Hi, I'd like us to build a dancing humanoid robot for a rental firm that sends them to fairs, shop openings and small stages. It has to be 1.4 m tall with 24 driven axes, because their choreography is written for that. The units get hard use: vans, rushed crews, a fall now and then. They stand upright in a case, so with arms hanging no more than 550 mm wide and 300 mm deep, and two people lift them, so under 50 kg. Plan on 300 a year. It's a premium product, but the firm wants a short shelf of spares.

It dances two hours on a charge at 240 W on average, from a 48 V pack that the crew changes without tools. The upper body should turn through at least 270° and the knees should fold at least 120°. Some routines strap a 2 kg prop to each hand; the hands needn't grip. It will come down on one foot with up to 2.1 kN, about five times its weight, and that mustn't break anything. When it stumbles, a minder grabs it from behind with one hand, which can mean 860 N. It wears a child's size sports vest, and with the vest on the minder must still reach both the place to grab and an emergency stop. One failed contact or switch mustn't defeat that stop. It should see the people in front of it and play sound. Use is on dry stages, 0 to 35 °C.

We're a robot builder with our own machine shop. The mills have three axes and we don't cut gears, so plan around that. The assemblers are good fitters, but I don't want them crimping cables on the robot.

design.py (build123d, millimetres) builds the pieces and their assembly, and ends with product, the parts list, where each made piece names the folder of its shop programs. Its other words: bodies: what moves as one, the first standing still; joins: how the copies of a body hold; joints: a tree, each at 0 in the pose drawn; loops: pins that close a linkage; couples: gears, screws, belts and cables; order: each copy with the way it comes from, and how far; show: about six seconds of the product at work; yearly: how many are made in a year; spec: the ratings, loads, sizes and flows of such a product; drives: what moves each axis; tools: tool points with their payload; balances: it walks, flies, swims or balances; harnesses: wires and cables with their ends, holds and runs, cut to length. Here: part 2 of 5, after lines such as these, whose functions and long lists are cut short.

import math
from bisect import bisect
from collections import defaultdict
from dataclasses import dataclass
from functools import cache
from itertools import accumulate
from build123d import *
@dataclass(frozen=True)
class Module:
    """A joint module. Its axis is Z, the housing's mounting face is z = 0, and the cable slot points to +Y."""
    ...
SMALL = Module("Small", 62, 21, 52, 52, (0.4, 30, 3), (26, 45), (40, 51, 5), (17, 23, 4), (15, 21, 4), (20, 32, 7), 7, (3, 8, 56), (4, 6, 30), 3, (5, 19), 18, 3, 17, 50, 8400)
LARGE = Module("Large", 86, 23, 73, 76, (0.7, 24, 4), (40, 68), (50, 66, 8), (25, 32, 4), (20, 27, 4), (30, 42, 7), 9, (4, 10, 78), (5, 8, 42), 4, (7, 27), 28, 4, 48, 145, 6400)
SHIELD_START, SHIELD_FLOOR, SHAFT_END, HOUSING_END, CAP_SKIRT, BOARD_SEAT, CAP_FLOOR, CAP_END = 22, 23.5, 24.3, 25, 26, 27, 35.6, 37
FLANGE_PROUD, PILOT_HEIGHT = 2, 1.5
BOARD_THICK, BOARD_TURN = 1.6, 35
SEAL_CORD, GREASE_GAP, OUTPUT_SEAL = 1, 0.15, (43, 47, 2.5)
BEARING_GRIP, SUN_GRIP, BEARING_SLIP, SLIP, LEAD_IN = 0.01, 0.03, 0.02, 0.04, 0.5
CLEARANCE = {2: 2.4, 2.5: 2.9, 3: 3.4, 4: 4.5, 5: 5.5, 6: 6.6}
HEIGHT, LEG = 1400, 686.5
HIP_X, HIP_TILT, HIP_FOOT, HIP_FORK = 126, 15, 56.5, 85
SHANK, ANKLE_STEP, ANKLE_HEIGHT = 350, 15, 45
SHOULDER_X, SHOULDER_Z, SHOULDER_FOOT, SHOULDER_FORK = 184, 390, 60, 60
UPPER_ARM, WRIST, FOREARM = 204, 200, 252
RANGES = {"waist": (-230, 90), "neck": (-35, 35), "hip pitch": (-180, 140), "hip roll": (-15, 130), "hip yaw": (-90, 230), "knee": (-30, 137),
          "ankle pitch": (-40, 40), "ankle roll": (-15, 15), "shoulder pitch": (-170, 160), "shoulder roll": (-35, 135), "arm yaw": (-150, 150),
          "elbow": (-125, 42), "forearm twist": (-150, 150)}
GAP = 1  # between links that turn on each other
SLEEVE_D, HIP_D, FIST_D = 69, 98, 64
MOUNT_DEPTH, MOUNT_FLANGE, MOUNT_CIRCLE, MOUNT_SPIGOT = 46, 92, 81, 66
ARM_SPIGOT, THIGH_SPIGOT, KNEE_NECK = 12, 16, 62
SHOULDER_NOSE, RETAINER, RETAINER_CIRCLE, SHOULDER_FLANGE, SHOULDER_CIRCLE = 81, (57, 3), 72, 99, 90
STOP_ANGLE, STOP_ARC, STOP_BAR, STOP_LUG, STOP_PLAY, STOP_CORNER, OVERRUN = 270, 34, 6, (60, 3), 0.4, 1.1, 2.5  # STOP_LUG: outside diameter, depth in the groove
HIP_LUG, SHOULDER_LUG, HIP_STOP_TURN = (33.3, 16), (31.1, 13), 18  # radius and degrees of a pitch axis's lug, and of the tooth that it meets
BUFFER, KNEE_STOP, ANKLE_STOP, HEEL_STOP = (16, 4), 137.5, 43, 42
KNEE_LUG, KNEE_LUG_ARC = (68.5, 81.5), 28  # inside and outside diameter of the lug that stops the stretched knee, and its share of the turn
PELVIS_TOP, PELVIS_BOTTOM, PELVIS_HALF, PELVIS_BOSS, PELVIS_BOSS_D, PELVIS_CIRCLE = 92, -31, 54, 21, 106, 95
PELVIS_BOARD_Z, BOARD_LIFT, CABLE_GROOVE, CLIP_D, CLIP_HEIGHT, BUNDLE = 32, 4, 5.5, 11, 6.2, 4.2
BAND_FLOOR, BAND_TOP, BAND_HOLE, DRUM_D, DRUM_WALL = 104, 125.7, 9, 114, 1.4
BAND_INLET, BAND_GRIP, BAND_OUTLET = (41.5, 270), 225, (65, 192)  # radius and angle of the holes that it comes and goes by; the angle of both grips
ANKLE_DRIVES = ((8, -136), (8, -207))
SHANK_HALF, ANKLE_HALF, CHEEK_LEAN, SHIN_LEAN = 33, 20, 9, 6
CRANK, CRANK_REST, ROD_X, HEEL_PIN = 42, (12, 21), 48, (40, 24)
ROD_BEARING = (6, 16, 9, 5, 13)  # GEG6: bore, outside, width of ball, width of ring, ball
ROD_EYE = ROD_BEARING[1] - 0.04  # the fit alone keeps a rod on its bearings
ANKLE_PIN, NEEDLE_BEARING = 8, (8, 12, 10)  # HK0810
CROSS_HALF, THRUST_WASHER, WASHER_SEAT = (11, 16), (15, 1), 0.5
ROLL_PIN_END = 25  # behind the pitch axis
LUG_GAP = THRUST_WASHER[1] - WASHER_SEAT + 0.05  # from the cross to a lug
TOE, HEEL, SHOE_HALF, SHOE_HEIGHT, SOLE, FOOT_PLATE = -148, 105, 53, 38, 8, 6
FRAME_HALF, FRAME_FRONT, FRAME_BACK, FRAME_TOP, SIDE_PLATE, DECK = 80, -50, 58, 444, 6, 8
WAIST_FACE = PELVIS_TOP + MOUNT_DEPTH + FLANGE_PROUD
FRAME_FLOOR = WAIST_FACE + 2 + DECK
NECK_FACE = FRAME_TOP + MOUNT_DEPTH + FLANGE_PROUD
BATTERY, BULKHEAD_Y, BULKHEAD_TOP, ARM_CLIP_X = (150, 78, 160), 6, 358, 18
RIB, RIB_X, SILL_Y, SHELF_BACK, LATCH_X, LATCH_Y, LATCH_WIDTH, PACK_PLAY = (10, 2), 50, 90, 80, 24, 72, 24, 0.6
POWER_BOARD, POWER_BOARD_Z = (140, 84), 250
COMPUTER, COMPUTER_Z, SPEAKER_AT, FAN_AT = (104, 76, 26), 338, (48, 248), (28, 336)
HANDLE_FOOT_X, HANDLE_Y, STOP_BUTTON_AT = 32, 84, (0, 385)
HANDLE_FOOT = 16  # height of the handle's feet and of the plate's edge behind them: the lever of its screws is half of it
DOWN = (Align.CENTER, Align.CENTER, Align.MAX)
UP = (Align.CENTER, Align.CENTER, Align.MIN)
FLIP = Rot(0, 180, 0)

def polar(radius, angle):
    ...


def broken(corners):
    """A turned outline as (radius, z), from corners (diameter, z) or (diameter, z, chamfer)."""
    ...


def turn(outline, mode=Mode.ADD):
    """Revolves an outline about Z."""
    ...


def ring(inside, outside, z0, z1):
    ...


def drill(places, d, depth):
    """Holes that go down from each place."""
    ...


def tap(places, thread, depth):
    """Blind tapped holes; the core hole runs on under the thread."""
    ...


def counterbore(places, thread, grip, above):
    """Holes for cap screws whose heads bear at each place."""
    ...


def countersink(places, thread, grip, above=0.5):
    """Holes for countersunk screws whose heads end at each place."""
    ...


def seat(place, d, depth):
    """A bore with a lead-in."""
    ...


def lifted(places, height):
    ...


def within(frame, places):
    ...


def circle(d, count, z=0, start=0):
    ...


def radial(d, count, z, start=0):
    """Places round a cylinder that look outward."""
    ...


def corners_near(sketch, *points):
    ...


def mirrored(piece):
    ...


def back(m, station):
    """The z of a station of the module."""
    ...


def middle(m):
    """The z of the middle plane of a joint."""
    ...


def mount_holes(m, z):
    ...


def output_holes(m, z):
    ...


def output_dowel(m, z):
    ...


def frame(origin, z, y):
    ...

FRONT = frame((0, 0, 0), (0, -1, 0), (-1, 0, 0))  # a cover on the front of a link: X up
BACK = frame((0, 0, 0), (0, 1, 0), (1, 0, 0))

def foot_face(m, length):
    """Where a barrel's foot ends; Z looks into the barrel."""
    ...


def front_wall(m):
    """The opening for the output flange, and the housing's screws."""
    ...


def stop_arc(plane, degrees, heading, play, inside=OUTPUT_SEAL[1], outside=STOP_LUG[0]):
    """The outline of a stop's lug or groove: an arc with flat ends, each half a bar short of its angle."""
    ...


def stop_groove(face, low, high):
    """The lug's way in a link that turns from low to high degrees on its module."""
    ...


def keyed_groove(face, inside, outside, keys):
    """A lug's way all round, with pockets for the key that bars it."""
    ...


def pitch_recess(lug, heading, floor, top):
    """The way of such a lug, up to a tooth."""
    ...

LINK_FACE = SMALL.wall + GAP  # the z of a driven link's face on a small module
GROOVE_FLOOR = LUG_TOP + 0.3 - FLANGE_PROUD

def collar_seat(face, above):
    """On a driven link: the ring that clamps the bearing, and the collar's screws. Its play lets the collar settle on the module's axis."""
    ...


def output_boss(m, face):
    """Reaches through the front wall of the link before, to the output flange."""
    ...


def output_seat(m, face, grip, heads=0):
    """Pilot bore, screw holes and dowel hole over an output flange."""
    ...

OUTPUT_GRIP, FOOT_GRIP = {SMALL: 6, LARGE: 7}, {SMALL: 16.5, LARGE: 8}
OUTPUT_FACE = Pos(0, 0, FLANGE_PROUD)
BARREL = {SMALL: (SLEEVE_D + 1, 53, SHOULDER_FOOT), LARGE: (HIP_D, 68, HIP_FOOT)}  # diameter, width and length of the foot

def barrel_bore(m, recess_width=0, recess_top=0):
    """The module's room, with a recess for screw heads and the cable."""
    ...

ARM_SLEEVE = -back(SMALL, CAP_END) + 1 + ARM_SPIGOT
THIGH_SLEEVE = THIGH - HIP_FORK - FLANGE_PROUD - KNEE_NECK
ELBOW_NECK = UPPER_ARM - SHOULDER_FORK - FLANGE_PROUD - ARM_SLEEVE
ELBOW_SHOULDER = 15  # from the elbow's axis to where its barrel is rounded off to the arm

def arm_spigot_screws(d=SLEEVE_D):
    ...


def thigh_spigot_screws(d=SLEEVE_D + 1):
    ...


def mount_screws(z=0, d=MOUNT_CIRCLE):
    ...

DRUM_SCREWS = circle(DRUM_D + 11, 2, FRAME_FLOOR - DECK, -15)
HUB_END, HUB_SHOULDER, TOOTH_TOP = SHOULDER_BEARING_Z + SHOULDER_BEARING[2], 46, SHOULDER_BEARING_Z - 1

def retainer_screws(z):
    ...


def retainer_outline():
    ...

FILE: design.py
def make_shoulder_retainer():
    """Clamps the outer ring of the arm's bearing on a shim that is picked level with the hub's shoulder, so that the module's bearing takes no thrust."""
    with BuildPart() as part:
        turn(retainer_outline())
        countersink(retainer_screws(RETAINER[1]), 3, RETAINER[1])
    return part.part


def round_off(face, d, depth):
    """Takes away all that lies outside a diameter, from a face inward."""
    with BuildSketch(Plane(face)) as waste:
        Rectangle(3 * d, 3 * d)
        Circle(d / 2, mode=Mode.SUBTRACT)
    extrude(waste.sketch, depth, mode=Mode.SUBTRACT)


THIGH_YAW_IN_KNEE = frame((0, KNEE_NECK + THIGH_SLEEVE, middle(LARGE)), (0, 1, 0), (1, 0, 0))
ARM_YAW_IN_ELBOW = frame((0, ELBOW_NECK + ARM_SLEEVE, middle(SMALL)), (0, 1, 0), (0, 0, -1))


def make_knee_barrel():
    m, top = LARGE, KNEE_NECK + THIGH_SPIGOT
    with BuildPart() as part:
        with BuildSketch(Plane.XY.offset(m.wall)) as outline:
            Circle(HIP_D / 2)
            Rectangle(SLEEVE_D + 2, top, align=(Align.CENTER, Align.MIN))
            fillet(corners_near(outline, (35, 34), (-35, 34)), 20)
        extrude(amount=back(m, CAP_END) - m.wall)
        barrel_bore(m, 16, 53)
        chamfer(part.faces().sort_by(Axis.Z)[0].inner_wires()[0].edges(), LEAD_IN)
        front_wall(m)
        round_off(foot_face(m, top), SLEEVE_D + 1, THIGH_SPIGOT + 4)  # below this it is flat, for the shank's buffers
        round_off(foot_face(m, top), SMALL.d - SLIP, THIGH_SPIGOT)
        chamfer(part.faces().sort_by(Axis.Y)[-1].edges(), LEAD_IN)
        drill([foot_face(m, top) * FLIP], 46, top - 30)
        drill(within(THIGH_YAW_IN_KNEE, thigh_spigot_screws(SMALL.d)), 4, 9)
        for side in (1, -1):  # cooling slots
            with BuildSketch(Plane.YZ.offset(side * HIP_D / 2)):
                with Locations(*[(-10, middle(m) + 12 * k) for k in (-1, 0, 1)]):
                    SlotOverall(26, 6)
            extrude(amount=-side * 13, mode=Mode.SUBTRACT)
        extrude(stop_arc(Plane.XY.offset(m.wall), KNEE_LUG_ARC, 90, 0, *KNEE_LUG), GAP + STOP_LUG[1])
    return part.part


def make_left_elbow_barrel():
    """Its neck is hollowed on the inner side of the bend, where the forearm folds in."""
    m, top, r = SMALL, ELBOW_NECK + ARM_SPIGOT, (SLEEVE_D + 1) / 2
    with BuildPart() as part:
        with BuildSketch(Plane.XY.offset(m.wall)) as outline:
            Circle(r)
            Polygon((r, 0), (r, top), (-r, top), (-r, ELBOW_NECK - 2), (-17, ELBOW_NECK - 13), (-17, 0), align=None)
            fillet(corners_near(outline, (-17, 30), (-17, ELBOW_NECK - 13)), 8.5)
        extrude(amount=back(m, CAP_END) - m.wall)
        barrel_bore(m)
        chamfer(part.faces().sort_by(Axis.Z)[0].inner_wires()[0].edges(), LEAD_IN)
        front_wall(m)
        round_off(foot_face(m, top), SLEEVE_D, top - ELBOW_SHOULDER)
        round_off(foot_face(m, top), m.d - SLIP, ARM_SPIGOT)
        drill([foot_face(m, top) * FLIP], 50, ARM_SPIGOT)
        with BuildSketch(Plane(foot_face(m, top))):
            with Locations((0, -4)):
                SlotOverall(48, 20, rotation=90)
        extrude(amount=top - 28, mode=Mode.SUBTRACT)
        drill(within(ARM_YAW_IN_ELBOW, arm_spigot_screws(m.d)), 3, 7)
    return part.part


def make_right_elbow_barrel():
    return mirrored(make_left_elbow_barrel())


@dataclass(frozen=True)
class Fork:
    """Two cheeks astride a barrel: one on the output flange, one on the idler bearing. The limb runs along -Y."""
    module: Module
    radius: float
    length: float
    width: float  # at the end
    thick: float
    screws: tuple  # M5, into the piece between the cheeks: (x, distance from the axis)
    screw_length: float
    cable: float  # where the lead goes in through the driven cheek


HIP = Fork(LARGE, 33, 77, 66, 11, ((10, 66), (23, 66)), 16, 62)
KNEE = Fork(LARGE, 46, 95, 48, 14, ((8.5, 64), (15, 84)), 20, 73)
ARM = Fork(SMALL, 28, 52, 44, 8, ((11, 45),), 12, 44)
CHEEK_HEADS, KNEE_DISH = 5.2, (68, 1)
KNEE_DOWEL = (6, 24)  # two of them take the knee's torque from its driven cheek into the shank
KNEE_DOWELS = [Pos(x, -KNEE.cable, LARGE.wall + GAP) for x in (-19, 19)]
# The key that the knee's lug meets lies in the first pocket in a left leg, in the second in a right one
KNEE_KEY_TURN = CHEEK_LEAN - RANGES["knee"][0] + OVERRUN + KNEE_LUG_ARC / 2
KNEE_KEYS = [Rot(0, 0, 90 + hand * KNEE_KEY_TURN) * Pos(sum(KNEE_LUG) / 4, 0, LARGE.wall + GAP) * FLIP for hand in (1, -1)]


def cheek_inside(m):
    """From the middle of a joint to the inner face of a cheek."""
    return m.wall + GAP - middle(m)


def idler_seat(m):
    return m.idler[1] - 0.02  # N7


def cheek_screws(fork, side):
    """side: 1 on the driven cheek, -1 on the idle one."""
    z = middle(fork.module) + side * (cheek_inside(fork.module) + fork.thick - CHEEK_HEADS)
    return [Pos(way * x, -y, z) * (Rot() if side > 0 else FLIP) for x, y in fork.screws for way in (1, -1)]


def cheek_threads(fork):
    return lifted(cheek_screws(fork, 1) + cheek_screws(fork, -1), CHEEK_HEADS - fork.thick)


def clip_seat(fork):
    return Pos(0, -0.6 * fork.cable, fork.module.wall + GAP + fork.thick - CABLE_GROOVE)


def make_cable_clip():
    """A rubber plug that straddles the lead in a cheek's groove. Bonded on its back, it is a saddle that a lead is pressed into"""
    with BuildPart() as part:
        turn(broken([(0, 0), (CLIP_D - 0.1, 0), (CLIP_D - 0.3, CLIP_HEIGHT, 0.5), (0, CLIP_HEIGHT)]))
        with BuildSketch(Plane.XZ):
            SlotOverall(2 * BUNDLE, BUNDLE, rotation=90)
        extrude(amount=CLIP_D, both=True, mode=Mode.SUBTRACT)
    return part.part


def cheek(fork, side):
    m = fork.module
    inner = middle(m) + side * cheek_inside(m)
    outer = inner + side * fork.thick
    with BuildPart() as part:
        with BuildSketch(Plane.XY.offset(inner)) as outline:
            corner = Vector(fork.width / 2, -fork.length)
            touch = polar(fork.radius, math.degrees(math.atan2(corner.Y, corner.X) + math.acos(fork.radius / corner.length)))
            with BuildLine():
                Polyline((-touch[0], touch[1]), (-corner.X, corner.Y), corner, touch)
                ThreePointArc(touch, (0, fork.radius), (-touch[0], touch[1]))
            make_face()
            fillet(outline.vertices().group_by(Axis.Y)[0], 5)
        extrude(amount=fork.thick, dir=(0, 0, side))
        fillet(part.faces().sort_by(Axis.Z)[-(side > 0)].edges(), 2 if m is SMALL else 4)
        counterbore(cheek_screws(fork, side), 5, fork.thick, CHEEK_HEADS)
        if fork is KNEE:
            with Locations((0, 0, outer)):
                Cylinder(KNEE_DISH[0] / 2, 2 * KNEE_DISH[1], mode=Mode.SUBTRACT)
        if side > 0:
            output_boss(m, OUTPUT_FACE)
            output_seat(m, OUTPUT_FACE, OUTPUT_GRIP[m], outer - FLANGE_PROUD - OUTPUT_GRIP[m])
            drill(lifted([clip_seat(fork)], CABLE_GROOVE), CLIP_D, CABLE_GROOVE)
            if fork is KNEE:
                drill(lifted(KNEE_DOWELS, fork.thick), KNEE_DOWEL[0] + 0.02, fork.thick)
                keyed_groove(Pos(0, 0, inner), *KNEE_LUG, KNEE_KEYS)
            for start, depth in ((0, CABLE_GROOVE), (fork.cable - 9, fork.thick)):
                with BuildSketch(Plane.XY.offset(outer)):
                    SlotCenterPoint((0, -(start + fork.cable + 1) / 2), (0, -start), CABLE_GROOVE)
                extrude(amount=-depth, mode=Mode.SUBTRACT)
        else:
            seat(Pos(0, 0, inner), idler_seat(m), m.idler[2])
            drill([Pos(0, 0, inner)], m.idler[1] - 3, fork.thick)
    return part.part


def make_hip_drive_cheek():
    return cheek(HIP, 1)


def make_hip_idler_cheek():
    return cheek(HIP, -1)


def make_knee_drive_cheek():
    return cheek(KNEE, 1)


def make_knee_idler_cheek():
    return cheek(KNEE, -1)


def make_arm_drive_cheek():
    return cheek(ARM, 1)


def make_arm_idler_cheek():
    return cheek(ARM, -1)


def fork_in_bridge(m):
    """A bridge hangs along -Z from the joint's centre, with the driven cheek toward -Y."""
    return frame((0, middle(m), 0), (0, -1, 0), (0, 0, 1))


def bridge_body(fork, top, drum_top, bottom, d):
    """A block between the cheeks, a drum round it, and a ledge under the cheeks' ends."""
    inside = cheek_inside(fork.module)
    with BuildSketch(Plane.XY.offset(-fork.length)) as block:
        RectangleRounded(fork.width, 2 * inside, 3)
    extrude(block.sketch, fork.length - top)
    if drum_top < fork.length:
        with BuildSketch(Plane.XY.offset(-fork.length)) as drum:
            bridge_plan(fork, d)
            Rectangle(2 * d, 2 * inside, mode=Mode.INTERSECT)
        extrude(drum.sketch, fork.length - drum_top)
    with BuildSketch(Plane.XY.offset(-bottom)) as ledge:
        bridge_plan(fork, d)
    extrude(ledge.sketch, bottom - fork.length)


def bridge_plan(fork, d):
    x, y = fork.width / 2 - 2, cheek_inside(fork.module) + fork.thick
    with BuildLine() as edge:
        Line((-x, -y), (x, -y))
        ThreePointArc((x, -y), (d / 2, 0), (x, y))
        Line((x, y), (-x, y))
        ThreePointArc((-x, y), (-d / 2, 0), (-x, -y))
    make_face(edge.edges())


def bridge_channel(fork, top):
    with BuildSketch(Plane.XY.offset(-top)) as channel:
        Rectangle(8, 2 * cheek_inside(fork.module), align=(Align.CENTER, Align.MAX))
    extrude(channel.sketch, top - fork.cable - 5, mode=Mode.SUBTRACT)
    tap(within(fork_in_bridge(fork.module), cheek_threads(fork)), 5, 11 if fork is ARM else 12)


def yaw_bridge(fork, top, length, d, room):
    face = Pos(0, 0, -length)
    with BuildPart() as part:
        bridge_body(fork, top, top if fork is HIP else top + 6, length - 2, d)
        output_boss(SMALL, face)
        drill([Pos(0, 0, -top)], room, length - top - OUTPUT_GRIP[SMALL])
        output_seat(SMALL, face, OUTPUT_GRIP[SMALL])
        bridge_channel(fork, top)
    return part.part


HIP_BRIDGE_TOP, STOP_KEY = 53, 12
# The key that bars the stop's groove lies in the first pocket in a left leg, in the second in a right one.
YAW_STOPS = [Rot(0, 0, STOP_ANGLE + 180 + hand * sum(RANGES["hip yaw"]) / 2) * Pos(SMALL.mount[2] / 2, 0, LINK_FACE - FLANGE_PROUD - HIP_FORK) * FLIP for hand in (1, -1)]


def make_stop_key():
    with BuildPart() as part:
        with BuildSketch():
            SlotOverall(STOP_KEY, STOP_BAR)
        extrude(amount=-STOP_BAR)
    return part.part


def make_hip_bridge():
    face = Pos(0, 0, -HIP_FORK)
    with BuildPart() as part:
        add(yaw_bridge(HIP, HIP_BRIDGE_TOP, HIP_FORK, HIP_D + 2, 40))
        collar_seat(face, HIP_FORK - HIP_BRIDGE_TOP)
        keyed_groove(face * Pos(0, 0, LINK_FACE - FLANGE_PROUD), OUTPUT_SEAL[1], STOP_LUG[0], YAW_STOPS)
    return part.part


def make_shoulder_bridge():
    """Bevelled toward the trunk, where it swings against the barrel's foot; turned round, it serves the right arm."""
    top = 39
    with BuildPart() as part:
        add(yaw_bridge(ARM, top, SHOULDER_FORK, SLEEVE_D, 39))
        stop_groove(Pos(0, 0, -SHOULDER_FORK) * Rot(0, 0, 90), *RANGES["arm yaw"])
        with Locations((0, 0, -top)):
            Box(8, SLEEVE_D, ARM.cable + 5 - top, align=DOWN, mode=Mode.SUBTRACT)
        drill([Rot(0, 0, 180) * p for p in output_dowel(SMALL, OUTPUT_GRIP[SMALL] - SHOULDER_FORK)], SMALL.dowel + 0.02, OUTPUT_GRIP[SMALL])
        with Locations(Rot(0, RANGES["shoulder roll"][0], 0) * Pos(0, 0, -BARREL[SMALL][1] / 2 - 0.3)):
            Box(140, 90, 20, align=UP, mode=Mode.SUBTRACT)
    return part.part


ELBOW_BRIDGE = ARM.length + 3
TWIST_IN_BRIDGE = frame((0, 0, -ELBOW_BRIDGE - ARM_SLEEVE), (0, 0, -1), (0, 1, 0))
TWIST_FACE = ELBOW_BRIDGE + ARM_SLEEVE + FLANGE_PROUD


def make_elbow_bridge():
    with BuildPart() as part:
        bridge_body(ARM, 39, ARM.length, ELBOW_BRIDGE, SLEEVE_D)
        end = -ELBOW_BRIDGE - ARM_SPIGOT
        turn(broken([(50, -ELBOW_BRIDGE), (SMALL.d - SLIP, -ELBOW_BRIDGE), (SMALL.d - SLIP, end, LEAD_IN), (50, end)]))
        drill([Pos(0, 0, -39)], 36, ELBOW_BRIDGE)
        bridge_channel(ARM, 39)
        drill(within(TWIST_IN_BRIDGE, arm_spigot_screws(SMALL.d)), 3, 7)
    return part.part


def wrist_outline():
    m, end = SMALL, WRIST - TWIST_FACE
    boss = m.main_bearing[0] + 3
    return broken([(m.pilot, 0, LEAD_IN), (boss, 0), (boss, 2), (m.d + 3, 2, 0.3), (m.d + 3, 12), (55, 36), (49, 58), (47, end, 0.5), (39, end, LEAD_IN),
                   (39, OUTPUT_GRIP[m]), (m.pilot, OUTPUT_GRIP[m])])


def make_wrist():
    """The lower forearm, which turns with the fist."""
    with BuildPart() as part:
        turn(wrist_outline())
        stop_groove(Pos(), *RANGES["forearm twist"])
        drill(output_holes(SMALL, OUTPUT_GRIP[SMALL]), CLEARANCE[4], OUTPUT_GRIP[SMALL])
        drill(output_dowel(SMALL, OUTPUT_GRIP[SMALL]), SMALL.dowel + 0.02, OUTPUT_GRIP[SMALL])
    return part.part


def make_fist():
    """A rubber ball about the origin, with a cuff and a plug that is bonded into the wrist."""
    cuff = WRIST - FOREARM
    with BuildPart() as part:
        Sphere(FIST_D / 2)
        turn(broken([(0, 0), (49, 0), (47, cuff, 1), (38.9, cuff), (38.8, cuff - 20, 1), (0, cuff - 20)]))
        fillet(part.edges().filter_by(GeomType.CIRCLE).filter_by(lambda e: e.is_closed and -25 < e.center().Z < -15), 12)
        turn(broken([(0, 12), (24, 12, 6), (28, cuff - 20), (0, cuff - 20)]), Mode.SUBTRACT)
    return part.part


# ---------------------------------------------------------------- shank, ankle and foot

KNEE_FORK = Rot(-CHEEK_LEAN, 0, 0) * frame((-middle(LARGE), 0, 0), (1, 0, 0), (0, 0, 1))
SHIN_FACE = Pos(0, 0, -SHANK) * Rot(SHIN_LEAN, 0, 0) * frame((0, -13, 0), (0, -1, 0), (-1, 0, 0))  # X runs up the shin
CALF_BACK = ANKLE_DRIVES[0][0] + (SLEEVE_D + 1) / 2
KNEE_POCKET = 26  # its floor, ahead of the knee's axis
SHIN_SCREWS = [Pos(x, 0) for x in (85, 258)]
CALF_SCREWS = [frame((x, CALF_BACK, (ANKLE_DRIVES[0][1] + ANKLE_DRIVES[1][1]) / 2), (0, 1, 0), (0, 0, 1)) for x in (-19, 19)]
KNEE_BUFFERS = [Rot(-KNEE_STOP, 0, 0) * frame((x, SLEEVE_D / 2 + 1 + BUFFER[1], 50), (0, -1, 0), (0, 0, 1)) for x in (-24.5, 24.5)]
TOE_BUFFER = (-30, 2)  # the middle of its top, from the ankle's pitch axis
SHANK_BACK = ((13, -SHANK), (15, ANKLE_DRIVES[1][1] - 55))  # its flat over the ankle, from below


def make_buffer():
    with BuildPart() as part:
        with BuildSketch():
            RectangleRounded(BUFFER[0], BUFFER[0], 2)
        extrude(amount=BUFFER[1], taper=8)
    return part.part


def ankle_drive(k):
    """The upper drive looks outward, the lower one inward; both cable slots look back."""
    way = 1 - 2 * k
    return frame((way * (SHANK_HALF - SMALL.wall), *ANKLE_DRIVES[k]), (way, 0, 0), (0, 1, 0))


def make_left_shank():
    (_, upper), (_, lower) = ANKLE_DRIVES
    flat = lambda place: tuple(place.position)[1:]
    top, nose_top, bottom = (flat(SHIN_FACE * Pos(x, 0)) for x in (305, 41, 0))
    horn = [flat(KNEE_BUFFERS[0] * Pos(0, along)) for along in (11, -25)]
    tip, root = (flat(Pos(0, 0, -SHANK) * Rot(-ANKLE_STOP, 0, 0) * Pos(0, TOE_BUFFER[0] + along, TOE_BUFFER[1])) for along in (-6, 12))
    with BuildPart() as part:
        with BuildSketch(Plane.YZ) as side:
            Polygon(top, bottom, *SHANK_BACK, (CALF_BACK, lower - 20), (CALF_BACK, upper + 16), (16, -90), *horn, align=None)
            fillet(corners_near(side, (CALF_BACK, lower - 20), (CALF_BACK, upper + 16), SHANK_BACK[1], (16, -90)), 30)
            Polygon(nose_top, tip, root, align=None)  # the nose that the foot's buffer meets
            fillet(corners_near(side, nose_top, (root[0] - 3, root[1] + 3)), 6.5)
            fillet(corners_near(side, tip), 2)
            with Locations((0, -SHANK)):
                Circle(13)
            Circle(HIP_D / 2 + 2, mode=Mode.SUBTRACT)
            SlotCenterPoint((-2, -282), (-2, -262), 15, mode=Mode.SUBTRACT)
        extrude(amount=SHANK_HALF, both=True)
        with BuildSketch(Plane.XZ):  # the taper toward the ankle, and the slot for the cross
            for way in (1, -1):
                Polygon(*[(way * x, z) for x, z in ((ANKLE_HALF, -SHANK - 20), (40, -SHANK - 20), (40, lower - 5), (ANKLE_HALF, -SHANK + 55))][::way], align=None)
            with Locations((0, -SHANK - 10)):
                RectangleRounded(2 * (CROSS_HALF[0] + LUG_GAP), 56, 6.5)
        extrude(amount=60, both=True, mode=Mode.SUBTRACT)
        with BuildSketch(Plane.XZ.offset(KNEE_POCKET)):  # room for the lead that comes through the knee
            with Locations((0, -68)):
                RectangleRounded(32, 56, 8.5)
        extrude(amount=-80, mode=Mode.SUBTRACT)
        drill([KNEE_FORK * Pos(0, -KNEE.cable, LARGE.wall + GAP)], 10, SHANK_HALF)
        tap(within(KNEE_FORK, cheek_threads(KNEE)), 5, 13)
        drill(within(KNEE_FORK, KNEE_DOWELS), KNEE_DOWEL[0] - 0.02, KNEE_DOWEL[1] - KNEE.thick + 1.5)
        for k in (0, 1):
            drive = ankle_drive(k)
            mouth = drive * Pos(0, 0, SMALL.wall - 2 * SHANK_HALF) * FLIP
            seat(mouth, SMALL.d, 2 * SHANK_HALF - SMALL.wall)
            drill([drive * Pos(0, 0, SMALL.wall)], SMALL.main_bearing[1] - 4, SMALL.wall)
            countersink(within(drive, mount_holes(SMALL, SMALL.wall)), 3, SMALL.wall)
            with Locations(mouth * Pos(0, SMALL.d / 2)):
                Box(14, 20, 14, align=DOWN, mode=Mode.SUBTRACT)
        drill([frame((30, 0, -SHANK), (1, 0, 0), (0, 1, 0))], ANKLE_PIN - 0.02, 60)
        tap(within(SHIN_FACE, SHIN_SCREWS), 3, 7)
        tap(CALF_SCREWS, 3, 7)
    return part.part


def make_right_shank():
    return mirrored(make_left_shank())


CRANK_THICK = 8
CRANK_PIN = Pos(0, -CRANK, ROD_X - (SHANK_HALF - SMALL.wall + FLANGE_PROUD))  # the ball's centre, from the output flange


def ball_boss(face):
    """Holds a rod's ball off far enough for the eye to tilt with the foot's whole roll."""
    with Locations(face):
        Cylinder(4.5, 1.5, align=DOWN)
        with Locations((0, 0, -1.5)):
            Cylinder(6, 3, align=DOWN)


def make_crank():
    with BuildPart() as part:
        with BuildSketch(Plane.XY.offset(2)):
            Circle(22)
            Polygon((-17, -13), (-7, -CRANK), (7, -CRANK), (17, -13), align=None)
            with Locations((0, -CRANK)):
                Circle(7)
        extrude(amount=CRANK_THICK - 2)
        output_boss(SMALL, Pos())
        ball_boss(CRANK_PIN * Pos(0, 0, -ROD_BEARING[2] / 2))
        seat(FLIP, SMALL.pilot, CRANK_THICK)
        countersink(output_holes(SMALL, CRANK_THICK), 4, CRANK_THICK)
        drill(output_dowel(SMALL, CRANK_THICK), SMALL.dowel + 0.02, CRANK_THICK)
        drill([CRANK_PIN], 6, 20)
    return part.part


def rod_length(k):
    """Between the eyes, so that the foot stands square to the shank with the crank at rest."""
    (y, z), (dy, dz) = ANKLE_DRIVES[k], polar(CRANK, 180 + CRANK_REST[k])
    return round(math.dist((y + dy, z + dz), (HEEL_PIN[0], HEEL_PIN[1] - SHANK)))


def rod(length):
    """A bowed link along X, with a spherical bearing pressed against a shoulder in each eye."""
    with BuildPart() as part:
        with BuildSketch() as link:
            with BuildLine() as spine:
                ThreePointArc((0, 0), (length / 2, -length / 16), (length, 0))
            SlotArc(spine.wire(), 15)
            with Locations((0, 0), (length, 0)):
                Circle(11.5)
            fillet([v for v in link.vertices() if 1 < v.X < length - 1 and abs(v.Y) > 1], 12)
        extrude(amount=3.5, both=True)
        for x in (0, length):
            seat(Pos(x, 0, 3.5), ROD_EYE, 3.5 + ROD_BEARING[3] / 2)
            drill([Pos(x, 0, 3.5)], ROD_BEARING[1] - 1.5, 7)
    return part.part


def make_long_rod():
    return rod(rod_length(0))


def make_short_rod():
    return rod(rod_length(1))


def make_rod_bearing_ball():
    bore, _, width, _, ball = ROD_BEARING
    with BuildPart() as part:
        Sphere(ball / 2)
        Box(ball, ball, width, mode=Mode.INTERSECT)
        Cylinder(bore / 2 + 0.02, width, mode=Mode.SUBTRACT)
    return part.part


def make_rod_bearing_ring():
    _, d, _, width, ball = ROD_BEARING
    with BuildPart() as part:
        Cylinder(d / 2, width)
        Sphere(ball / 2 + 0.04, mode=Mode.SUBTRACT)
    return part.part


CROSS_FACES = radial(2 * CROSS_HALF[0], 2, 0) + radial(2 * CROSS_HALF[1], 2, -ANKLE_STEP, 90)


def make_ankle_cross():
    """The pitch pin runs along X through the origin, the roll pin along Y under it."""
    x, y = CROSS_HALF
    with BuildPart() as part:
        with BuildSketch(Plane.YZ) as side:
            Polygon((-y, -ANKLE_STEP - 9), (y, -ANKLE_STEP - 9), (y, -6), (9.5, -3), (9.5, 9.5), (-9.5, 9.5), (-9.5, -3), (-y, -6), align=None)
            fillet(corners_near(side, (9.5, 9.5), (-9.5, 9.5)), 8)
            fillet(corners_near(side, (9.5, -3), (-9.5, -3)), 5.5)
        extrude(amount=x, both=True)
        drill(CROSS_FACES, ANKLE_PIN + 2, y)
        drill(CROSS_FACES, THRUST_WASHER[0] + 0.1, WASHER_SEAT)
        for face in lifted(CROSS_FACES, -WASHER_SEAT):
            seat(face, NEEDLE_BEARING[1] - 0.02, NEEDLE_BEARING[2])
    return part.part


def make_thrust_washer():
    with BuildPart() as part:
        ring(ANKLE_PIN + 0.2, THRUST_WASHER[0], 0, THRUST_WASHER[1])
    return part.part


def make_needle_bearing():
    bore, d, width = NEEDLE_BEARING
    with BuildPart() as part:
        turn(broken([(bore + 0.04, 0), (d, 0, 0.3), (d, -width, 0.3), (bore + 0.04, -width)]))
    return part.part


# The foot is drawn on the floor, with the ankle over the origin.
FOOT_DECK = SOLE + FOOT_PLATE
HEEL_PIN_Z = ANKLE_HEIGHT + ANKLE_STEP + HEEL_PIN[1]
BRACKET_FRONT, BRACKET_BASE = TOE_BUFFER[0] - BUFFER[0] / 2, {-20: 7, 30: 15}  # the base's thickness at each pair of screws: behind, it carries the ears
BRACKET_SCREWS = [Pos(x, y, FOOT_DECK) for y in BRACKET_BASE for x in (-18, 18)]
BUFFER_SEAT = Pos(0, TOE_BUFFER[0], ANKLE_HEIGHT + ANKLE_STEP + TOE_BUFFER[1] - BUFFER[1])
# With the toe down, the shank's back meets a buffer on a post between the ears
HEEL_LEVER, HEEL_POST_BACK, PUNCH_HOLE = 36, 45, 8.5
BACK_SLOPE = Vector(1, 0).get_angle(Vector(SHANK_BACK[1]) - Vector(SHANK_BACK[0]))
HEEL_BUFFER = Pos(0, 0, ANKLE_HEIGHT + ANKLE_STEP) * Rot(-HEEL_STOP, 0, 0) * Pos(0, SHANK_BACK[0][0]) * Rot(BACK_SLOPE, 0, 0) * Pos(0, HEEL_LEVER, -BUFFER[1])
PUNCH_WAY = frame((0, HEEL_POST_BACK, ANKLE_HEIGHT), (0, 1, 0), (0, 0, 1))  # the roll pin is driven out through the post
SHOE_SCREWS = [Pos(x, y, FOOT_DECK) for x, y in ((-24, -100), (24, -100), (0, 84))]

def make_ankle_bracket():
    ear, lug, (thin, thick) = ROD_X - ROD_BEARING[2] / 2, CROSS_HALF[1] + LUG_GAP, BRACKET_BASE.values()
    from_front, lug_width, lug_top = (Align.CENTER, Align.MIN, Align.MIN), 20, ANKLE_HEIGHT + 9
    with BuildPart() as part:
        with BuildSketch(Plane.XY.offset(FOOT_DECK)) as base:
            with Locations((0, BRACKET_FRONT)):
                RectangleRounded(50, HEEL_PIN[0] + 8 - BRACKET_FRONT, 3, align=from_front[:2])
            with Locations((0, HEEL_PIN[0])):
                Rectangle(2 * ear - 6, 16)
            fillet(corners_near(base, (25, HEEL_PIN[0] - 8), (-25, HEEL_PIN[0] - 8)), 8.5)
        extrude(amount=thick)
        with Locations((0, BRACKET_FRONT, FOOT_DECK + thin)):
            Box(50, lug - BRACKET_FRONT, thick, align=from_front, mode=Mode.SUBTRACT)
            Box(lug_width, -lug - BRACKET_FRONT, BUFFER_SEAT.position.Z - FOOT_DECK - thin, align=from_front)
        with Locations((0, lug, FOOT_DECK)):
            Box(lug_width, ROLL_PIN_END - lug, lug_top - FOOT_DECK, align=from_front)
        for way in (1, -1):
            eye = frame((way * ear, HEEL_PIN[0], HEEL_PIN_Z), (way, 0, 0), (0, 0, 1))
            with BuildSketch(Plane(eye).offset(-3)):
                Circle(8)
                Rectangle(16, HEEL_PIN_Z - FOOT_DECK, align=(Align.CENTER, Align.MAX))
            extrude(amount=-8)
            with Locations((way * (ear - 10), HEEL_PIN[0], FOOT_DECK)):
                Box(14, 16, HEEL_PIN_Z - FOOT_DECK - 14, align=UP)
            with Locations(Pos(0, HEEL_PIN[0], ANKLE_HEIGHT) * Rot(0, way * RANGES["ankle roll"][1], 0)):  # room for the shank at full roll
                Box(2 * ANKLE_HALF + 2, 20, 70, align=UP, mode=Mode.SUBTRACT)
            ball_boss(eye)
            drill([eye], 6, 11)
        with BuildSketch(Plane.YZ):
            low, high = (tuple((HEEL_BUFFER * Pos(0, way * (BUFFER[0] / 2 + 1))).position)[1:] for way in (-1, 1))
            Polygon((ROLL_PIN_END, FOOT_DECK), (HEEL_POST_BACK, FOOT_DECK), (HEEL_POST_BACK, high[1]), high, low,
                    (low[0], lug_top), (ROLL_PIN_END, lug_top), align=None)
        extrude(amount=lug_width / 2, both=True)
        drill([PUNCH_WAY], PUNCH_HOLE, HEEL_POST_BACK - ROLL_PIN_END)
        drill([frame((0, BRACKET_FRONT, ANKLE_HEIGHT), (0, -1, 0), (0, 0, 1))], ANKLE_PIN - 0.02, 30 - BRACKET_FRONT)
        drill(lifted(BRACKET_SCREWS, thick), CLEARANCE[5], thick)
    return part.part


def shoe_outline(inset, z):
    """The shoe seen from above: a round toe, a round heel, and flanks that close in toward it."""
    front, rear = SHOE_HALF, SHOE_HALF - 6
    ball, heel = TOE + front, HEEL - rear
    lean = math.degrees(math.asin((front - rear) / (heel - ball)))
    (ax, ay), (bx, by) = polar(front - inset, lean), polar(rear - inset, lean)
    with BuildSketch(Plane.XY.offset(z)) as outline:
        with BuildLine():
            ThreePointArc((-ax, ball + ay), (0, TOE + inset), (ax, ball + ay))
            Line((ax, ball + ay), (bx, heel + by))
            ThreePointArc((bx, heel + by), (0, HEEL - inset), (-bx, heel + by))
            Line((-bx, heel + by), (-ax, ball + ay))
        make_face()
    return outline.sketch


def make_foot_plate():
    with BuildPart() as part:
        extrude(shoe_outline(6.1, SOLE), FOOT_PLATE)
        drill(BRACKET_SCREWS, 5, FOOT_PLATE)
        drill(SHOE_SCREWS, 3, FOOT_PLATE)
    return part.part


def make_sole():
    with BuildPart() as part:
        loft([shoe_outline(5, 0), shoe_outline(1, 4), shoe_outline(0, SHOE_HEIGHT)], ruled=True)
        loft([shoe_outline(6, SOLE), shoe_outline(5, SHOE_HEIGHT)], mode=Mode.SUBTRACT)
    return part.part


# ---------------------------------------------------------------- pelvis

HIP_AXIS = Vector(polar(1, HIP_TILT)[0], 0, -polar(1, HIP_TILT)[1])
HIP_PITCH = frame(Vector(HIP_X, 0, 0) - HIP_AXIS * (HIP_FOOT + FLANGE_PROUD), HIP_AXIS, (0, -1, 0))
PELVIS_FRONT = frame((0, -PELVIS_HALF, 0), (0, -1, 0), (0, 0, 1))
PELVIS_BACK = frame((0, PELVIS_HALF, 0), (0, 1, 0), (0, 0, 1))
PELVIS_BOARD = PELVIS_FRONT * Pos(0, PELVIS_BOARD_Z, BOARD_LIFT)
PELVIS_BOARD_SCREWS = [Pos(x, y) for x in (-28, 28) for y in (-33, 33)]
PELVIS_SOCKETS = {"J1": (0, 34), "J2": (0, -34), "J3": (15, -34), "J4": (-15, -34), "J7": (18, 28), "J8": (-18, 28)}  # trunk, waist, left and right leg, left and right hip
PELVIS_SIGNALS = {"J5": (-29.5, 22), "J6": (29.5, 22)}  # tail lamp, the trunk's CAN
PELVIS_COVER_SCREWS, PELVIS_WAY = [Pos(x, 40) for x in (-42, 42)], 44


def other_side(place):
    """The place that mirrors this one about the middle of the robot, for a piece that is mirrored about its own YZ."""
    plane, across = Plane(place), lambda v: Vector(-v.X, v.Y, v.Z)
    return Plane(across(plane.origin), -across(plane.x_dir), across(plane.z_dir)).location


def hip_plate_screws(z):
    return circle(PELVIS_CIRCLE, 10, z, 90)


def make_pelvis():
    root = (HIP_PITCH * Pos(0, 0, -PELVIS_BOSS)).position
    low, high = (root.X + (z - root.Z) * math.tan(math.radians(HIP_TILT)) for z in (PELVIS_BOTTOM, PELVIS_TOP))
    with BuildPart() as part:
        with BuildSketch(Plane.XZ):
            Polygon((-low, PELVIS_BOTTOM), (low, PELVIS_BOTTOM), (high, PELVIS_TOP), (-high, PELVIS_TOP), align=None)
        extrude(amount=PELVIS_HALF, both=True)
        with BuildSketch(Plane.XY.offset(PELVIS_TOP)):
            Rectangle(4 * high, 4 * PELVIS_HALF)
            RectangleRounded(124, 2 * PELVIS_HALF - 2, 45, mode=Mode.SUBTRACT)
        extrude(amount=-18, mode=Mode.SUBTRACT)
        for face in (HIP_PITCH, other_side(HIP_PITCH)):
            with Locations(face):
                Cylinder(PELVIS_BOSS_D / 2, PELVIS_BOSS, align=DOWN)
            seat(face, LARGE.d, 0.5 - back(LARGE, CAP_END))
            tap(within(face, hip_plate_screws(0)), 4, 9.5)
        with BuildSketch(Plane.XZ):  # the way for the leads
            with Locations((0, 31)):
                RectangleRounded(PELVIS_WAY, 90, 9.5)
        extrude(amount=PELVIS_HALF, both=True, mode=Mode.SUBTRACT)
        seat(Pos(0, 0, PELVIS_TOP), MOUNT_SPIGOT, 17)
        tap(mount_screws(PELVIS_TOP), 4, 8)
        seat(Pos(*polar(*BAND_INLET), PELVIS_TOP), BAND_HOLE, 17)
        with Locations(*within(PELVIS_BOARD, PELVIS_BOARD_SCREWS)):
            Cylinder(3.5, BOARD_LIFT, align=DOWN)
        tap(within(PELVIS_BOARD, PELVIS_BOARD_SCREWS), 3, 6)
        tap(within(PELVIS_FRONT, PELVIS_COVER_SCREWS) + within(PELVIS_BACK, PELVIS_COVER_SCREWS), 3, 7)
    return part.part


HIP_PLATE, HIP_PLATE_FLOOR = 5.5, 1.7


def hip_plate_outline():
    """It clamps the outer ring of the module's bearing, and is relieved over the inner one."""
    clear, hole = LARGE.main_bearing[1] - 6, LARGE.main_bearing[0] + 5
    return broken([(hole, 0.5), (clear, 0.5), (clear + 1, 0), (PELVIS_BOSS_D, 0), (PELVIS_BOSS_D, HIP_PLATE, 0.5), (hole, HIP_PLATE)])


def make_hip_plate():
    """Ties a hip pitch module to the pelvis. The barrel's lug runs in its recess, up to the tooth."""
    with BuildPart() as part:
        turn(hip_plate_outline())
        pitch_recess(HIP_LUG, STOP_ANGLE - HIP_STOP_TURN, HIP_PLATE_FLOOR, HIP_PLATE)
        countersink(mount_holes(LARGE, HIP_PLATE) + hip_plate_screws(HIP_PLATE), 4, HIP_PLATE)
    return part.part


def make_pelvis_board():
    with BuildPart() as part:
        with BuildSketch():
            RectangleRounded(68, 80, 3)
            RectangleRounded(40, 24, 4, mode=Mode.SUBTRACT)
            with Locations(*PELVIS_BOARD_SCREWS):
                Circle(1.6, mode=Mode.SUBTRACT)
        extrude(amount=BOARD_THICK)
    return part.part


# ---------------------------------------------------------------- torso frame

SHELF_Z = FRAME_FLOOR + BATTERY[2] + PACK_PLAY
SIDE_SCREWS = {"base": [(y, FRAME_FLOOR - DECK / 2) for y in (-38, -12, 20, 46)], "top": [(y, FRAME_TOP - DECK / 2) for y in (-40, -27, 27, 40)],
               "bulkhead": [(BULKHEAD_Y + 4, z) for z in (175, 235, 295)], "shelf": [(y, SHELF_Z + DECK / 2) for y in (28, 44)]}
FRAME_DOWEL = (4, 12)  # two in each edge set the decks' heights in the side plates
SIDE_DOWELS = {deck: [(y, SIDE_SCREWS[deck][0][1]) for y in ys] for deck, ys in (("base", (-25, 33)), ("top", (-15, 15)), ("shelf", (20, 52)))}
TRAY = frame((0, FRAME_FRONT - 4, 0), (0, -1, 0), (0, 0, 1))  # the front of the computer's tray
TRAY_SCREW_Z = (225, 290, 355)
TORSO_SCREWS = ((170, FRAME_HALF + SIDE_PLATE / 2), (FRAME_TOP - DECK / 2, 56))  # height and x, in the edges of the side plates and the top plate
TOP_COVER_SEATS = [face * Pos(TORSO_SCREWS[1][0], side * TORSO_SCREWS[1][1], -FRAME_FRONT) for face in (FRONT, BACK) for side in (1, -1)]
SIDE_EDGE_SCREWS = [FRONT * Pos(z, 0, -FRAME_FRONT) for z in (TORSO_SCREWS[0][0], *TRAY_SCREW_Z)] + [BACK * Pos(TORSO_SCREWS[0][0], 0, FRAME_BACK)]
BULKHEAD = frame((0, BULKHEAD_Y, 0), (0, -1, 0), (0, 0, 1))
POWER_BOARD_SCREWS = [Pos(x, y) for x in (-64, 64) for y in (-36, 36)] + [Pos(0, 0)]
POWER_SOCKETS = {"J1": (47, -18), "J2": (-35, -27), "J3": (46, 20), "J4": (-46, 20), "J5": (-22, 20),  # battery, trunk, left arm, right arm, shoulders and neck
                 "J6": (-56, -25), "J7": (3, 24), "J8": (16, 24), "J9": (28, 35), "J10": (-4, 35), "J11": (12, 35),  # computer, its link, stop button, fans, eye lamp
                 "J12": (64, -2), "J13": (-13, -37)}  # brake resistor, the trunk's CAN
COMPUTER_SCREWS = [Pos(x, y) for x in (-47, 47) for y in (-33, 33)]
SPEAKER_SCREWS = [Pos(0, y) for y in (-23, 23)]
TRAY_UNITS = [("Computer", Pos(0, COMPUTER_Z), COMPUTER_SCREWS)] + [("Speaker", Pos(side * SPEAKER_AT[0], SPEAKER_AT[1]), SPEAKER_SCREWS) for side in (1, -1)]
TRAY_THREADS = [place * hole for _, place, holes in TRAY_UNITS for hole in holes]
TRAY_SCREWS = [Pos(side * TORSO_SCREWS[0][1], z) for side in (1, -1) for z in TRAY_SCREW_Z]
FAN_SCREWS = [Pos(v, v) for v in (-16, 16)]
BATTERY_PLUG = frame((20, BULKHEAD_Y + DECK, FRAME_FLOOR + 16), (0, 1, 0), (0, 0, 1))
PLUG_BODY, PLUG_FLANGE, PLUG_NOSE, PLUG_SCREWS = (21, 10), (42, 17), 10, [Pos(x, 0) for x in (-16, 16)]  # XT90E panel plug
RESISTOR = (120, 30, 13)
BRAKE_RESISTOR, RESISTOR_SCREWS = Pos(0, FRAME_FRONT + RESISTOR[1] / 2, FRAME_FLOOR), [Pos(x, 0) for x in (-54, 54)]
HANDLE_FEET = [frame((x, -FRAME_FRONT, FRAME_TOP - DECK / 2), (0, 1, 0), (0, 0, 1)) for x in (-HANDLE_FOOT_X, HANDLE_FOOT_X)]
SHOULDER_CLOCK = Rot(0, 0, sum(RANGES["shoulder pitch"]) / 2)  # turns the mount's tooth opposite the middle of the range
SHOULDER_PITCH = frame((SHOULDER_X - SHOULDER_FOOT - HUB_END, 0, SHOULDER_Z), (1, 0, 0), (0, -1, 0)) * SHOULDER_CLOCK


def edge_places(plate, ways=(1, -1), holes=SIDE_SCREWS):
    return [frame((way * FRAME_HALF, y, z), (way, 0, 0), (0, 0, 1)) for way in ways for y, z in holes[plate]]


def dowel_holes(deck):
    """Places, diameter and depth."""
    return edge_places(deck, holes=SIDE_DOWELS), FRAME_DOWEL[0] - 0.02, FRAME_DOWEL[1] - SIDE_PLATE + 2


def make_base_plate():
    """Its tongue reaches out to the back cover, as the sill of the battery's bay."""
    face, tongue, half = Pos(0, 0, WAIST_FACE), BATTERY[0] / 2 - 1, RIB[0] / 2 + 0.2
    with BuildPart() as part:
        with BuildSketch(Plane.XY.offset(FRAME_FLOOR)) as plan:
            right = [(FRAME_HALF, FRAME_FRONT), (FRAME_HALF, FRAME_BACK), (tongue, FRAME_BACK + 12), (tongue, SILL_Y)]
            Polygon(*right, *[(-x, y) for x, y in right[::-1]], align=None)
            fillet(plan.vertices().group_by(Axis.Y)[-1] + plan.vertices().group_by(Axis.Y)[-2], 12)
        extrude(amount=-DECK)
        chamfer(part.faces().sort_by(Axis.Z)[-1].edges().filter_by(lambda e: e.center().Y > FRAME_BACK), 2)
        output_boss(SMALL, face)
        output_seat(SMALL, face, OUTPUT_GRIP[SMALL], 4)
        stop_groove(face, *RANGES["waist"])
        collar_seat(face, DECK)
        with BuildSketch(Plane.XY.offset(FRAME_FLOOR)):  # the pack's ribs slide in these; their mouths are flared
            with Locations((-RIB_X, SILL_Y), (RIB_X, SILL_Y)):
                SlotOverall(2 * (SILL_Y - BULKHEAD_Y - DECK - 2), 2 * half, rotation=90)
                Polygon((-half, -16), (half, -16), (half + 3, 0), (-half - 3, 0), align=None)
        extrude(amount=-RIB[1] - 0.5, mode=Mode.SUBTRACT)
        drill(within(BRAKE_RESISTOR, RESISTOR_SCREWS), 4, DECK)
        counterbore(lifted(DRUM_SCREWS, UNIT_EAR), 3, UNIT_EAR, DECK)
        seat(Pos(*polar(*BAND_OUTLET), FRAME_FLOOR), BAND_HOLE, DECK)
        tap(edge_places("base"), 4, 9)
        drill(*dowel_holes("base"))
    return part.part


def make_top_plate():
    with BuildPart() as part:
        with Locations((0, 0, FRAME_TOP)):
            Box(2 * FRAME_HALF, -2 * FRAME_FRONT, DECK, align=DOWN)
        with Locations(*HANDLE_FEET):  # the edge is higher where the handle stands
            Box(HANDLE_FOOT, HANDLE_FOOT, 9, align=DOWN)
        seat(Pos(0, 0, FRAME_TOP), MOUNT_SPIGOT, DECK)
        drill(mount_screws(FRAME_TOP), 4, DECK)
        tap(edge_places("top"), 4, 9)
        drill(*dowel_holes("top"))
        tap(HANDLE_FEET, 5, 12)
        tap(TOP_COVER_SEATS, 3, 7)
    return part.part


def make_battery_shelf():
    """Its chamfer leads the pack in and presses its two latches down, which then spring into the slots."""
    with BuildPart() as part:
        with BuildSketch(Plane.XY.offset(SHELF_Z)):
            with Locations((0, SHELF_BACK)):
                Rectangle(2 * FRAME_HALF, SHELF_BACK - BULKHEAD_Y - 10, align=(Align.CENTER, Align.MAX))
            with Locations((-LATCH_X, LATCH_Y + 0.1), (LATCH_X, LATCH_Y + 0.1)):
                RectangleRounded(LATCH_WIDTH + 12, 14, 5.5, align=(Align.CENTER, Align.MAX), mode=Mode.SUBTRACT)
        extrude(amount=DECK)
        chamfer(part.faces().sort_by(Axis.Z)[0].edges().sort_by(Axis.Y)[-1], 3)
        tap(edge_places("shelf"), 4, 9)
        drill(*dowel_holes("shelf"))
    return part.part


def make_bulkhead():
    """Its tongue holds the arms' leads on the shoulders' axis."""
    bosses = within(BULKHEAD * Pos(0, POWER_BOARD_Z, BOARD_LIFT), POWER_BOARD_SCREWS)
    with BuildPart() as part:
        with BuildSketch(Plane(BULKHEAD)):
            with Locations((0, FRAME_FLOOR)):
                Rectangle(2 * FRAME_HALF, SHELF_Z + DECK - FRAME_FLOOR, align=(Align.CENTER, Align.MIN))
                RectangleRounded(2 * FAN_AT[0] + 46, BULKHEAD_TOP - FRAME_FLOOR, 4, align=(Align.CENTER, Align.MIN))
                RectangleRounded(2 * ARM_CLIP_X + CLIP_D + 1, SHOULDER_Z + 7 - FRAME_FLOOR, 4, align=(Align.CENTER, Align.MIN))
            with Locations((BATTERY_PLUG.position.X, BATTERY_PLUG.position.Z)):
                RectangleRounded(PLUG_BODY[0] + 2, PLUG_BODY[1] + 2, 3.2, mode=Mode.SUBTRACT)
            with Locations(FAN_AT, (-FAN_AT[0], FAN_AT[1])):
                Circle(18, mode=Mode.SUBTRACT)
        extrude(amount=-DECK)
        for z, half in ((SHELF_Z + DECK, 60), (BULKHEAD_TOP, 30)):
            fillet(part.edges().filter_by(Axis.Y).filter_by(lambda e: abs(e.center().Z - z) < 0.1 and abs(e.center().X) < half), 6)
        with Locations(*bosses):
            Cylinder(3.5, BOARD_LIFT, align=DOWN)
        drill(bosses, 3, BOARD_LIFT + DECK)
        drill(within(BATTERY_PLUG, PLUG_SCREWS), 3, DECK)
        for way in (1, -1):
            drill(within(BULKHEAD * Pos(way * FAN_AT[0], FAN_AT[1]), FAN_SCREWS), 3, DECK)
        tap(edge_places("bulkhead"), 4, 9)
    return part.part


def make_side_plate():
    """Serves both sides. Drawn about x = 0."""
    half, low = SIDE_PLATE / 2, FRAME_FLOOR - DECK
    shoulder = frame((half, 0, SHOULDER_Z), (1, 0, 0), (0, -1, 0))
    with BuildPart() as part:
        with BuildSketch(Plane.YZ) as side:
            Polygon((FRAME_FRONT, low), (FRAME_BACK, low), (FRAME_BACK, SHELF_Z + 30), (-FRAME_FRONT, FRAME_TOP), (FRAME_FRONT, FRAME_TOP), align=None)
            fillet(side.vertices(), 4)
            with Locations((-20, 202), (-20, 290)):
                RectangleRounded(32, 70, 10, mode=Mode.SUBTRACT)
        extrude(amount=half, both=True)
        drill([shoulder], MOUNT_SPIGOT, SIDE_PLATE)
        drill(within(shoulder * SHOULDER_CLOCK, mount_screws(0, SHOULDER_CIRCLE)), 4, SIDE_PLATE)
        for holes, d in ((SIDE_SCREWS, CLEARANCE[4]), (SIDE_DOWELS, FRAME_DOWEL[0] + 0.02)):
            drill([Pos(half - FRAME_HALF, 0, 0) * p for plate in holes for p in edge_places(plate, (1,), holes)], d, SIDE_PLATE)
        tap(SIDE_EDGE_SCREWS, 3, 7)
    return part.part


def make_computer_tray():
    x = FRAME_HALF + SIDE_PLATE / 2
    with BuildPart() as part:
        with BuildSketch():
            with Locations((0, 298)):
                RectangleRounded(2 * x + 10, 166, 8)
            with Locations((0, 262)):
                RectangleRounded(40, 50, 8, mode=Mode.SUBTRACT)
        extrude(amount=-4)
        drill(TRAY_SCREWS, CLEARANCE[3], 4)
        drill(TRAY_THREADS, 3, 4)
    return part.part


def make_power_board():
    with BuildPart() as part:
        with BuildSketch():
            RectangleRounded(*POWER_BOARD, 3)
            with Locations(*POWER_BOARD_SCREWS):
                Circle(1.6, mode=Mode.SUBTRACT)
        extrude(amount=BOARD_THICK)
    return part.part


HANDLE_GRIP = 35


def make_handle():
    """Drawn from the top plate's rear edge: Y up, Z backward."""
    stand = HANDLE_Y + FRAME_FRONT
    feet = [Pos(x, 0) for x in (-HANDLE_FOOT_X, HANDLE_FOOT_X)]
    with BuildPart() as part:
        with BuildSketch(Plane.XY.offset(stand)):
            with BuildLine() as spine:
                FilletPolyline((-HANDLE_FOOT_X, 0), (-66, 14), (-66, 48), (66, 48), (66, 14), (HANDLE_FOOT_X, 0), radius=16)
            SlotArc(spine.wire(), 14)
        extrude(amount=14)
        fillet(part.faces().sort_by(Axis.Z)[-1].edges(), 2)
        with Locations(*feet):
            Cylinder(HANDLE_FOOT / 2, stand, align=UP)
        counterbore(lifted(feet, HANDLE_GRIP), 5, HANDLE_GRIP, stand + 14 - HANDLE_GRIP)
    return part.part


# ---------------------------------------------------------------- neck and head, from the neck's output flange

HEAD_TOP = HEIGHT - LEG - NECK_FACE
NECK_D, NECK_POST, EAR_Z, EAR_D, EAR_X = SLEEVE_D + 3, 60, HEAD_TOP - 90, 76, 74
POST_SCREW_Z, TONGUE, HEAD_TIE_Z = (42, 53), 61.4, 103
HEAD_FRONT = frame((0, -4, 0), (0, -1, 0), (0, 0, 1))
HELMET_SCREWS = [(x, HEAD_TOP - depth) for depth in (30, 150) for x in (46, -46)]
STANDOFF, STANDOFF_STUD, STANDOFF_THREAD = 60, 6.5, 8  # four of them reach from the helmet's parting to short bosses behind the face
SKULL_SCREWS = [(x, HEAD_TOP - 112) for x in (-36, 36)] + [(0, HEAD_TOP - 52)]
CAMERA_Z, CAMERA_SPACER, EYE_LAMP_Z = HEAD_TOP - 80, 44, HEAD_TOP - 102
CAMERA_SCREWS = [Pos(x, 0) for x in (-22.5, 22.5)]


def post_screws(d):
    return [p for z in POST_SCREW_Z for p in radial(d, 2, z)]


def neck_outline():
    m, boss = SMALL, SMALL.main_bearing[0] + 3
    return broken([(m.pilot, 0, LEAD_IN), (boss, 0), (boss, 2), (NECK_D, 2, 1), (NECK_D, NECK_POST, 0.5), (m.d, NECK_POST, LEAD_IN),
                   (m.d, GROOVE_FLOOR + 3), (40, GROOVE_FLOOR + 3), (40, OUTPUT_GRIP[m]), (m.pilot, OUTPUT_GRIP[m])])


def make_neck_post():
    with BuildPart() as part:
        turn(neck_outline())
        stop_groove(Rot(0, 0, 180), *RANGES["neck"])
        drill(output_holes(SMALL, OUTPUT_GRIP[SMALL]), CLEARANCE[4], OUTPUT_GRIP[SMALL])
        drill(output_dowel(SMALL, OUTPUT_GRIP[SMALL]), SMALL.dowel + 0.02, OUTPUT_GRIP[SMALL])
        countersink(post_screws(NECK_D), 4, 6)
    return part.part


def make_head_bracket():
    """Stands in the neck post and carries the helmet, the ears, the camera and the eye lamp"""
    top, low = HEAD_TOP - 44, POST_SCREW_Z[0] - 6
    with BuildPart() as part:
        with BuildSketch(Plane(HEAD_FRONT)) as plate:
            right = [(TONGUE / 2, low), (TONGUE / 2, NECK_POST + 22), (46, EAR_Z - 30), (46, EAR_Z - 8), (EAR_X, EAR_Z - 8), (EAR_X, EAR_Z + 8), (46, EAR_Z + 8), (46, top)]
            Polygon(*right, *[(-x, z) for x, z in right[::-1]], align=None)
            fillet(corners_near(plate, *[(way * right[k][0], right[k][1]) for way in (1, -1) for k in (1, 3, 6, 7)]), 5.5)
            with Locations((0, NECK_POST)):
                SlotOverall(76, 24, rotation=90, mode=Mode.SUBTRACT)
        extrude(amount=-8)
        tap(post_screws(TONGUE), 4, 8)
        drill(within(HEAD_FRONT * Pos(0, CAMERA_Z), CAMERA_SCREWS), CLEARANCE[3], 8)
        drill([HEAD_FRONT * Pos(*at) for at in SKULL_SCREWS], 3, 8)
        drill([HEAD_FRONT * Pos(x, HEAD_TIE_Z) for x in (-4.5, 4.5)], 5, 8)  # for a cable tie
        tap(radial(2 * EAR_X, 2, EAR_Z), 3, 7)
    return part.part


def make_ear():
    """A cap with a raised rim and a sunk middle; Z looks out."""
    with BuildPart() as part:
        turn(broken([(3.4, 0), (3.4, 2), (9, 2), (13, 4.5), (44, 4.5), (48, 3), (56, 3), (62, 6.5), (EAR_D - 7, 6.5), (EAR_D - 1, 3), (EAR_D - 0.3, -8),
                     (EAR_D - 4.5, -8), (EAR_D - 5.2, 2), (EAR_D - 9, 4.2), (63, 4.2), (57, 0.8), (47, 0.8), (43, 2.3), (15, 2.3), (11, 0)]))
    return part.part


# ---------------------------------------------------------------- lofted bodies

def section(x, y0, y1, z0, z1, n, mid, slope, side):
    """The outline across X at x: y0 to y1 wide at height mid, z0 to z1 high. n: 2 an ellipse, 3 full, 6 nearly square; (above, below) if they differ. Both halves lean in from mid by slope, the draft."""
    y, half, edges = (y0 + y1) / 2, (y1 - y0) / 2, []
    for high, power in zip((z1 - mid, z0 - mid), n if isinstance(n, tuple) else (n, n)):
        if abs(high) < 1e-6:
            edges.append(Edge.make_line((x, y1, mid), (x, y0, mid)))
            continue
        lean = min(slope * abs(high), 0.6 * half)
        turns = [k * math.pi / 400 for k in range(401)]
        rise = [abs(math.sin(t)) ** (2 / power) if 0 < k < 400 else 0 for k, t in enumerate(turns)]
        fine = [Vector(x, y + (half - lean * r) * math.copysign(abs(math.cos(t)) ** (2 / power), math.cos(t)), mid + high * r) for t, r in zip(turns, rise)]
        run = [0, *accumulate((b - a).length for a, b in zip(fine, fine[1:]))]
        spots = [(bisect(run, s := run[-1] * k / 12) - 1, s) for k in range(1, 12)]
        points = [fine[0], *(fine[i] + (fine[i + 1] - fine[i]) * ((s - run[i]) / (run[i + 1] - run[i])) for i, s in spots), fine[-1]]
        ways = [Vector(0, -lean, way * high).normalized() * (run[-1] / 12) for way in (1, -1)]
        edges.append(Edge.make_spline(points, ways, parameters=list(range(13)), scale=False))
    return Wire([edges[side < 0], Edge.make_line((x, y0, mid), (x, y1, mid))] if side else edges)


def rounded(s, depth, how):
    """Rows that close the end s over depth: a "dome", a barrel about "y" or "z" (which narrows at its tip, for draft), or "flat" with an edge of that radius."""
    x, y0, y1, z0, z1, n, mid = s
    y, out = (y0 + y1) / 2, []
    for f in (0.12, 0.2, 0.3, 0.4, 0.5, 0.6, 0.7, 0.8, 0.87, 0.93, 0.97, 0.99, 1):
        fy, fz = {"dome": (f, f), "y": (1, f), "z": (f, 1 - (1 - f) ** 4 * 1.3), "flat": (1, 1)}[how]
        edge = abs(depth) * (1 - f) * (how == "flat")
        out.append((x + depth * (1 - math.sqrt(1 - f * f)), y + (y0 - y) * fy + edge, y + (y1 - y) * fy - edge, mid + (z0 - mid) * fz + edge, mid + (z1 - mid) * fz - edge, n, mid))
    return out


def even(rows):
    """Rows at even steps, on curves that pass through the given ones and never overshoot them: a loft through uneven sections bulges."""
    flat = [(*r[:5], *(r[5] if isinstance(r[5], tuple) else (r[5], r[5])), r[6]) for r in rows]
    steps = [math.hypot(b[0] - a[0], max(abs(v - u) for u, v in zip(a[1:5], b[1:5]))) for a, b in zip(flat, flat[1:])]
    rates = [[(v - u) / h for u, v in zip(a, b)] for a, b, h in zip(flat, flat[1:], steps)]
    slopes = [rates[0], *([2 * p * q / (p + q) if p * q > 0 else 0 for p, q in zip(a, b)] for a, b in zip(rates, rates[1:])), rates[-1]]
    out, count = [], min(max(round(sum(steps) / 15), 20), 40)
    for i in range(count):
        s, k = i * sum(steps) / (count - 1), 0
        while k < len(steps) - 1 and s > steps[k]:
            s, k = s - steps[k], k + 1
        t, h = s / steps[k], steps[k]
        r = [(1 + 2 * t) * (1 - t) ** 2 * a + t * (1 - t) ** 2 * h * p + t * t * (3 - 2 * t) * b + t * t * (t - 1) * h * q for a, b, p, q in zip(flat[k], flat[k + 1], slopes[k], slopes[k + 1])]
        out.append((*r[:5], (r[5], r[6]), r[7]))
    return out


def laid(rows, wall, start, end, past):
    rows = [(*r[:5], r[5] if len(r) > 5 else 2.5, r[6] if len(r) > 6 else (r[3] + r[4]) / 2) for r in rows]
    if wall:
        slope = lambda k, i: (rows[min(k + 1, len(rows) - 1)][i] - rows[max(k - 1, 0)][i]) / (rows[min(k + 1, len(rows) - 1)][0] - rows[max(k - 1, 0)][0])
        rows = [(r[0], *(r[i] + wall * math.hypot(1, slope(k, i)) * (1 if i % 2 else -1) for i in range(1, 5)), *r[5:]) for k, r in enumerate(rows)]
    for way, how in ((1, start), (-1, end)):
        first, rest = (rows[0], rows[1:]) if way > 0 else (rows[-1], rows[-2::-1])
        first = (first[0] + way * (wall if how else -past * bool(wall)), *first[1:])
        rows = ((rounded(first, way * max(how[0] - wall, 1), how[1]) if how else [first]) + rest)[::way]
    return even(rows)
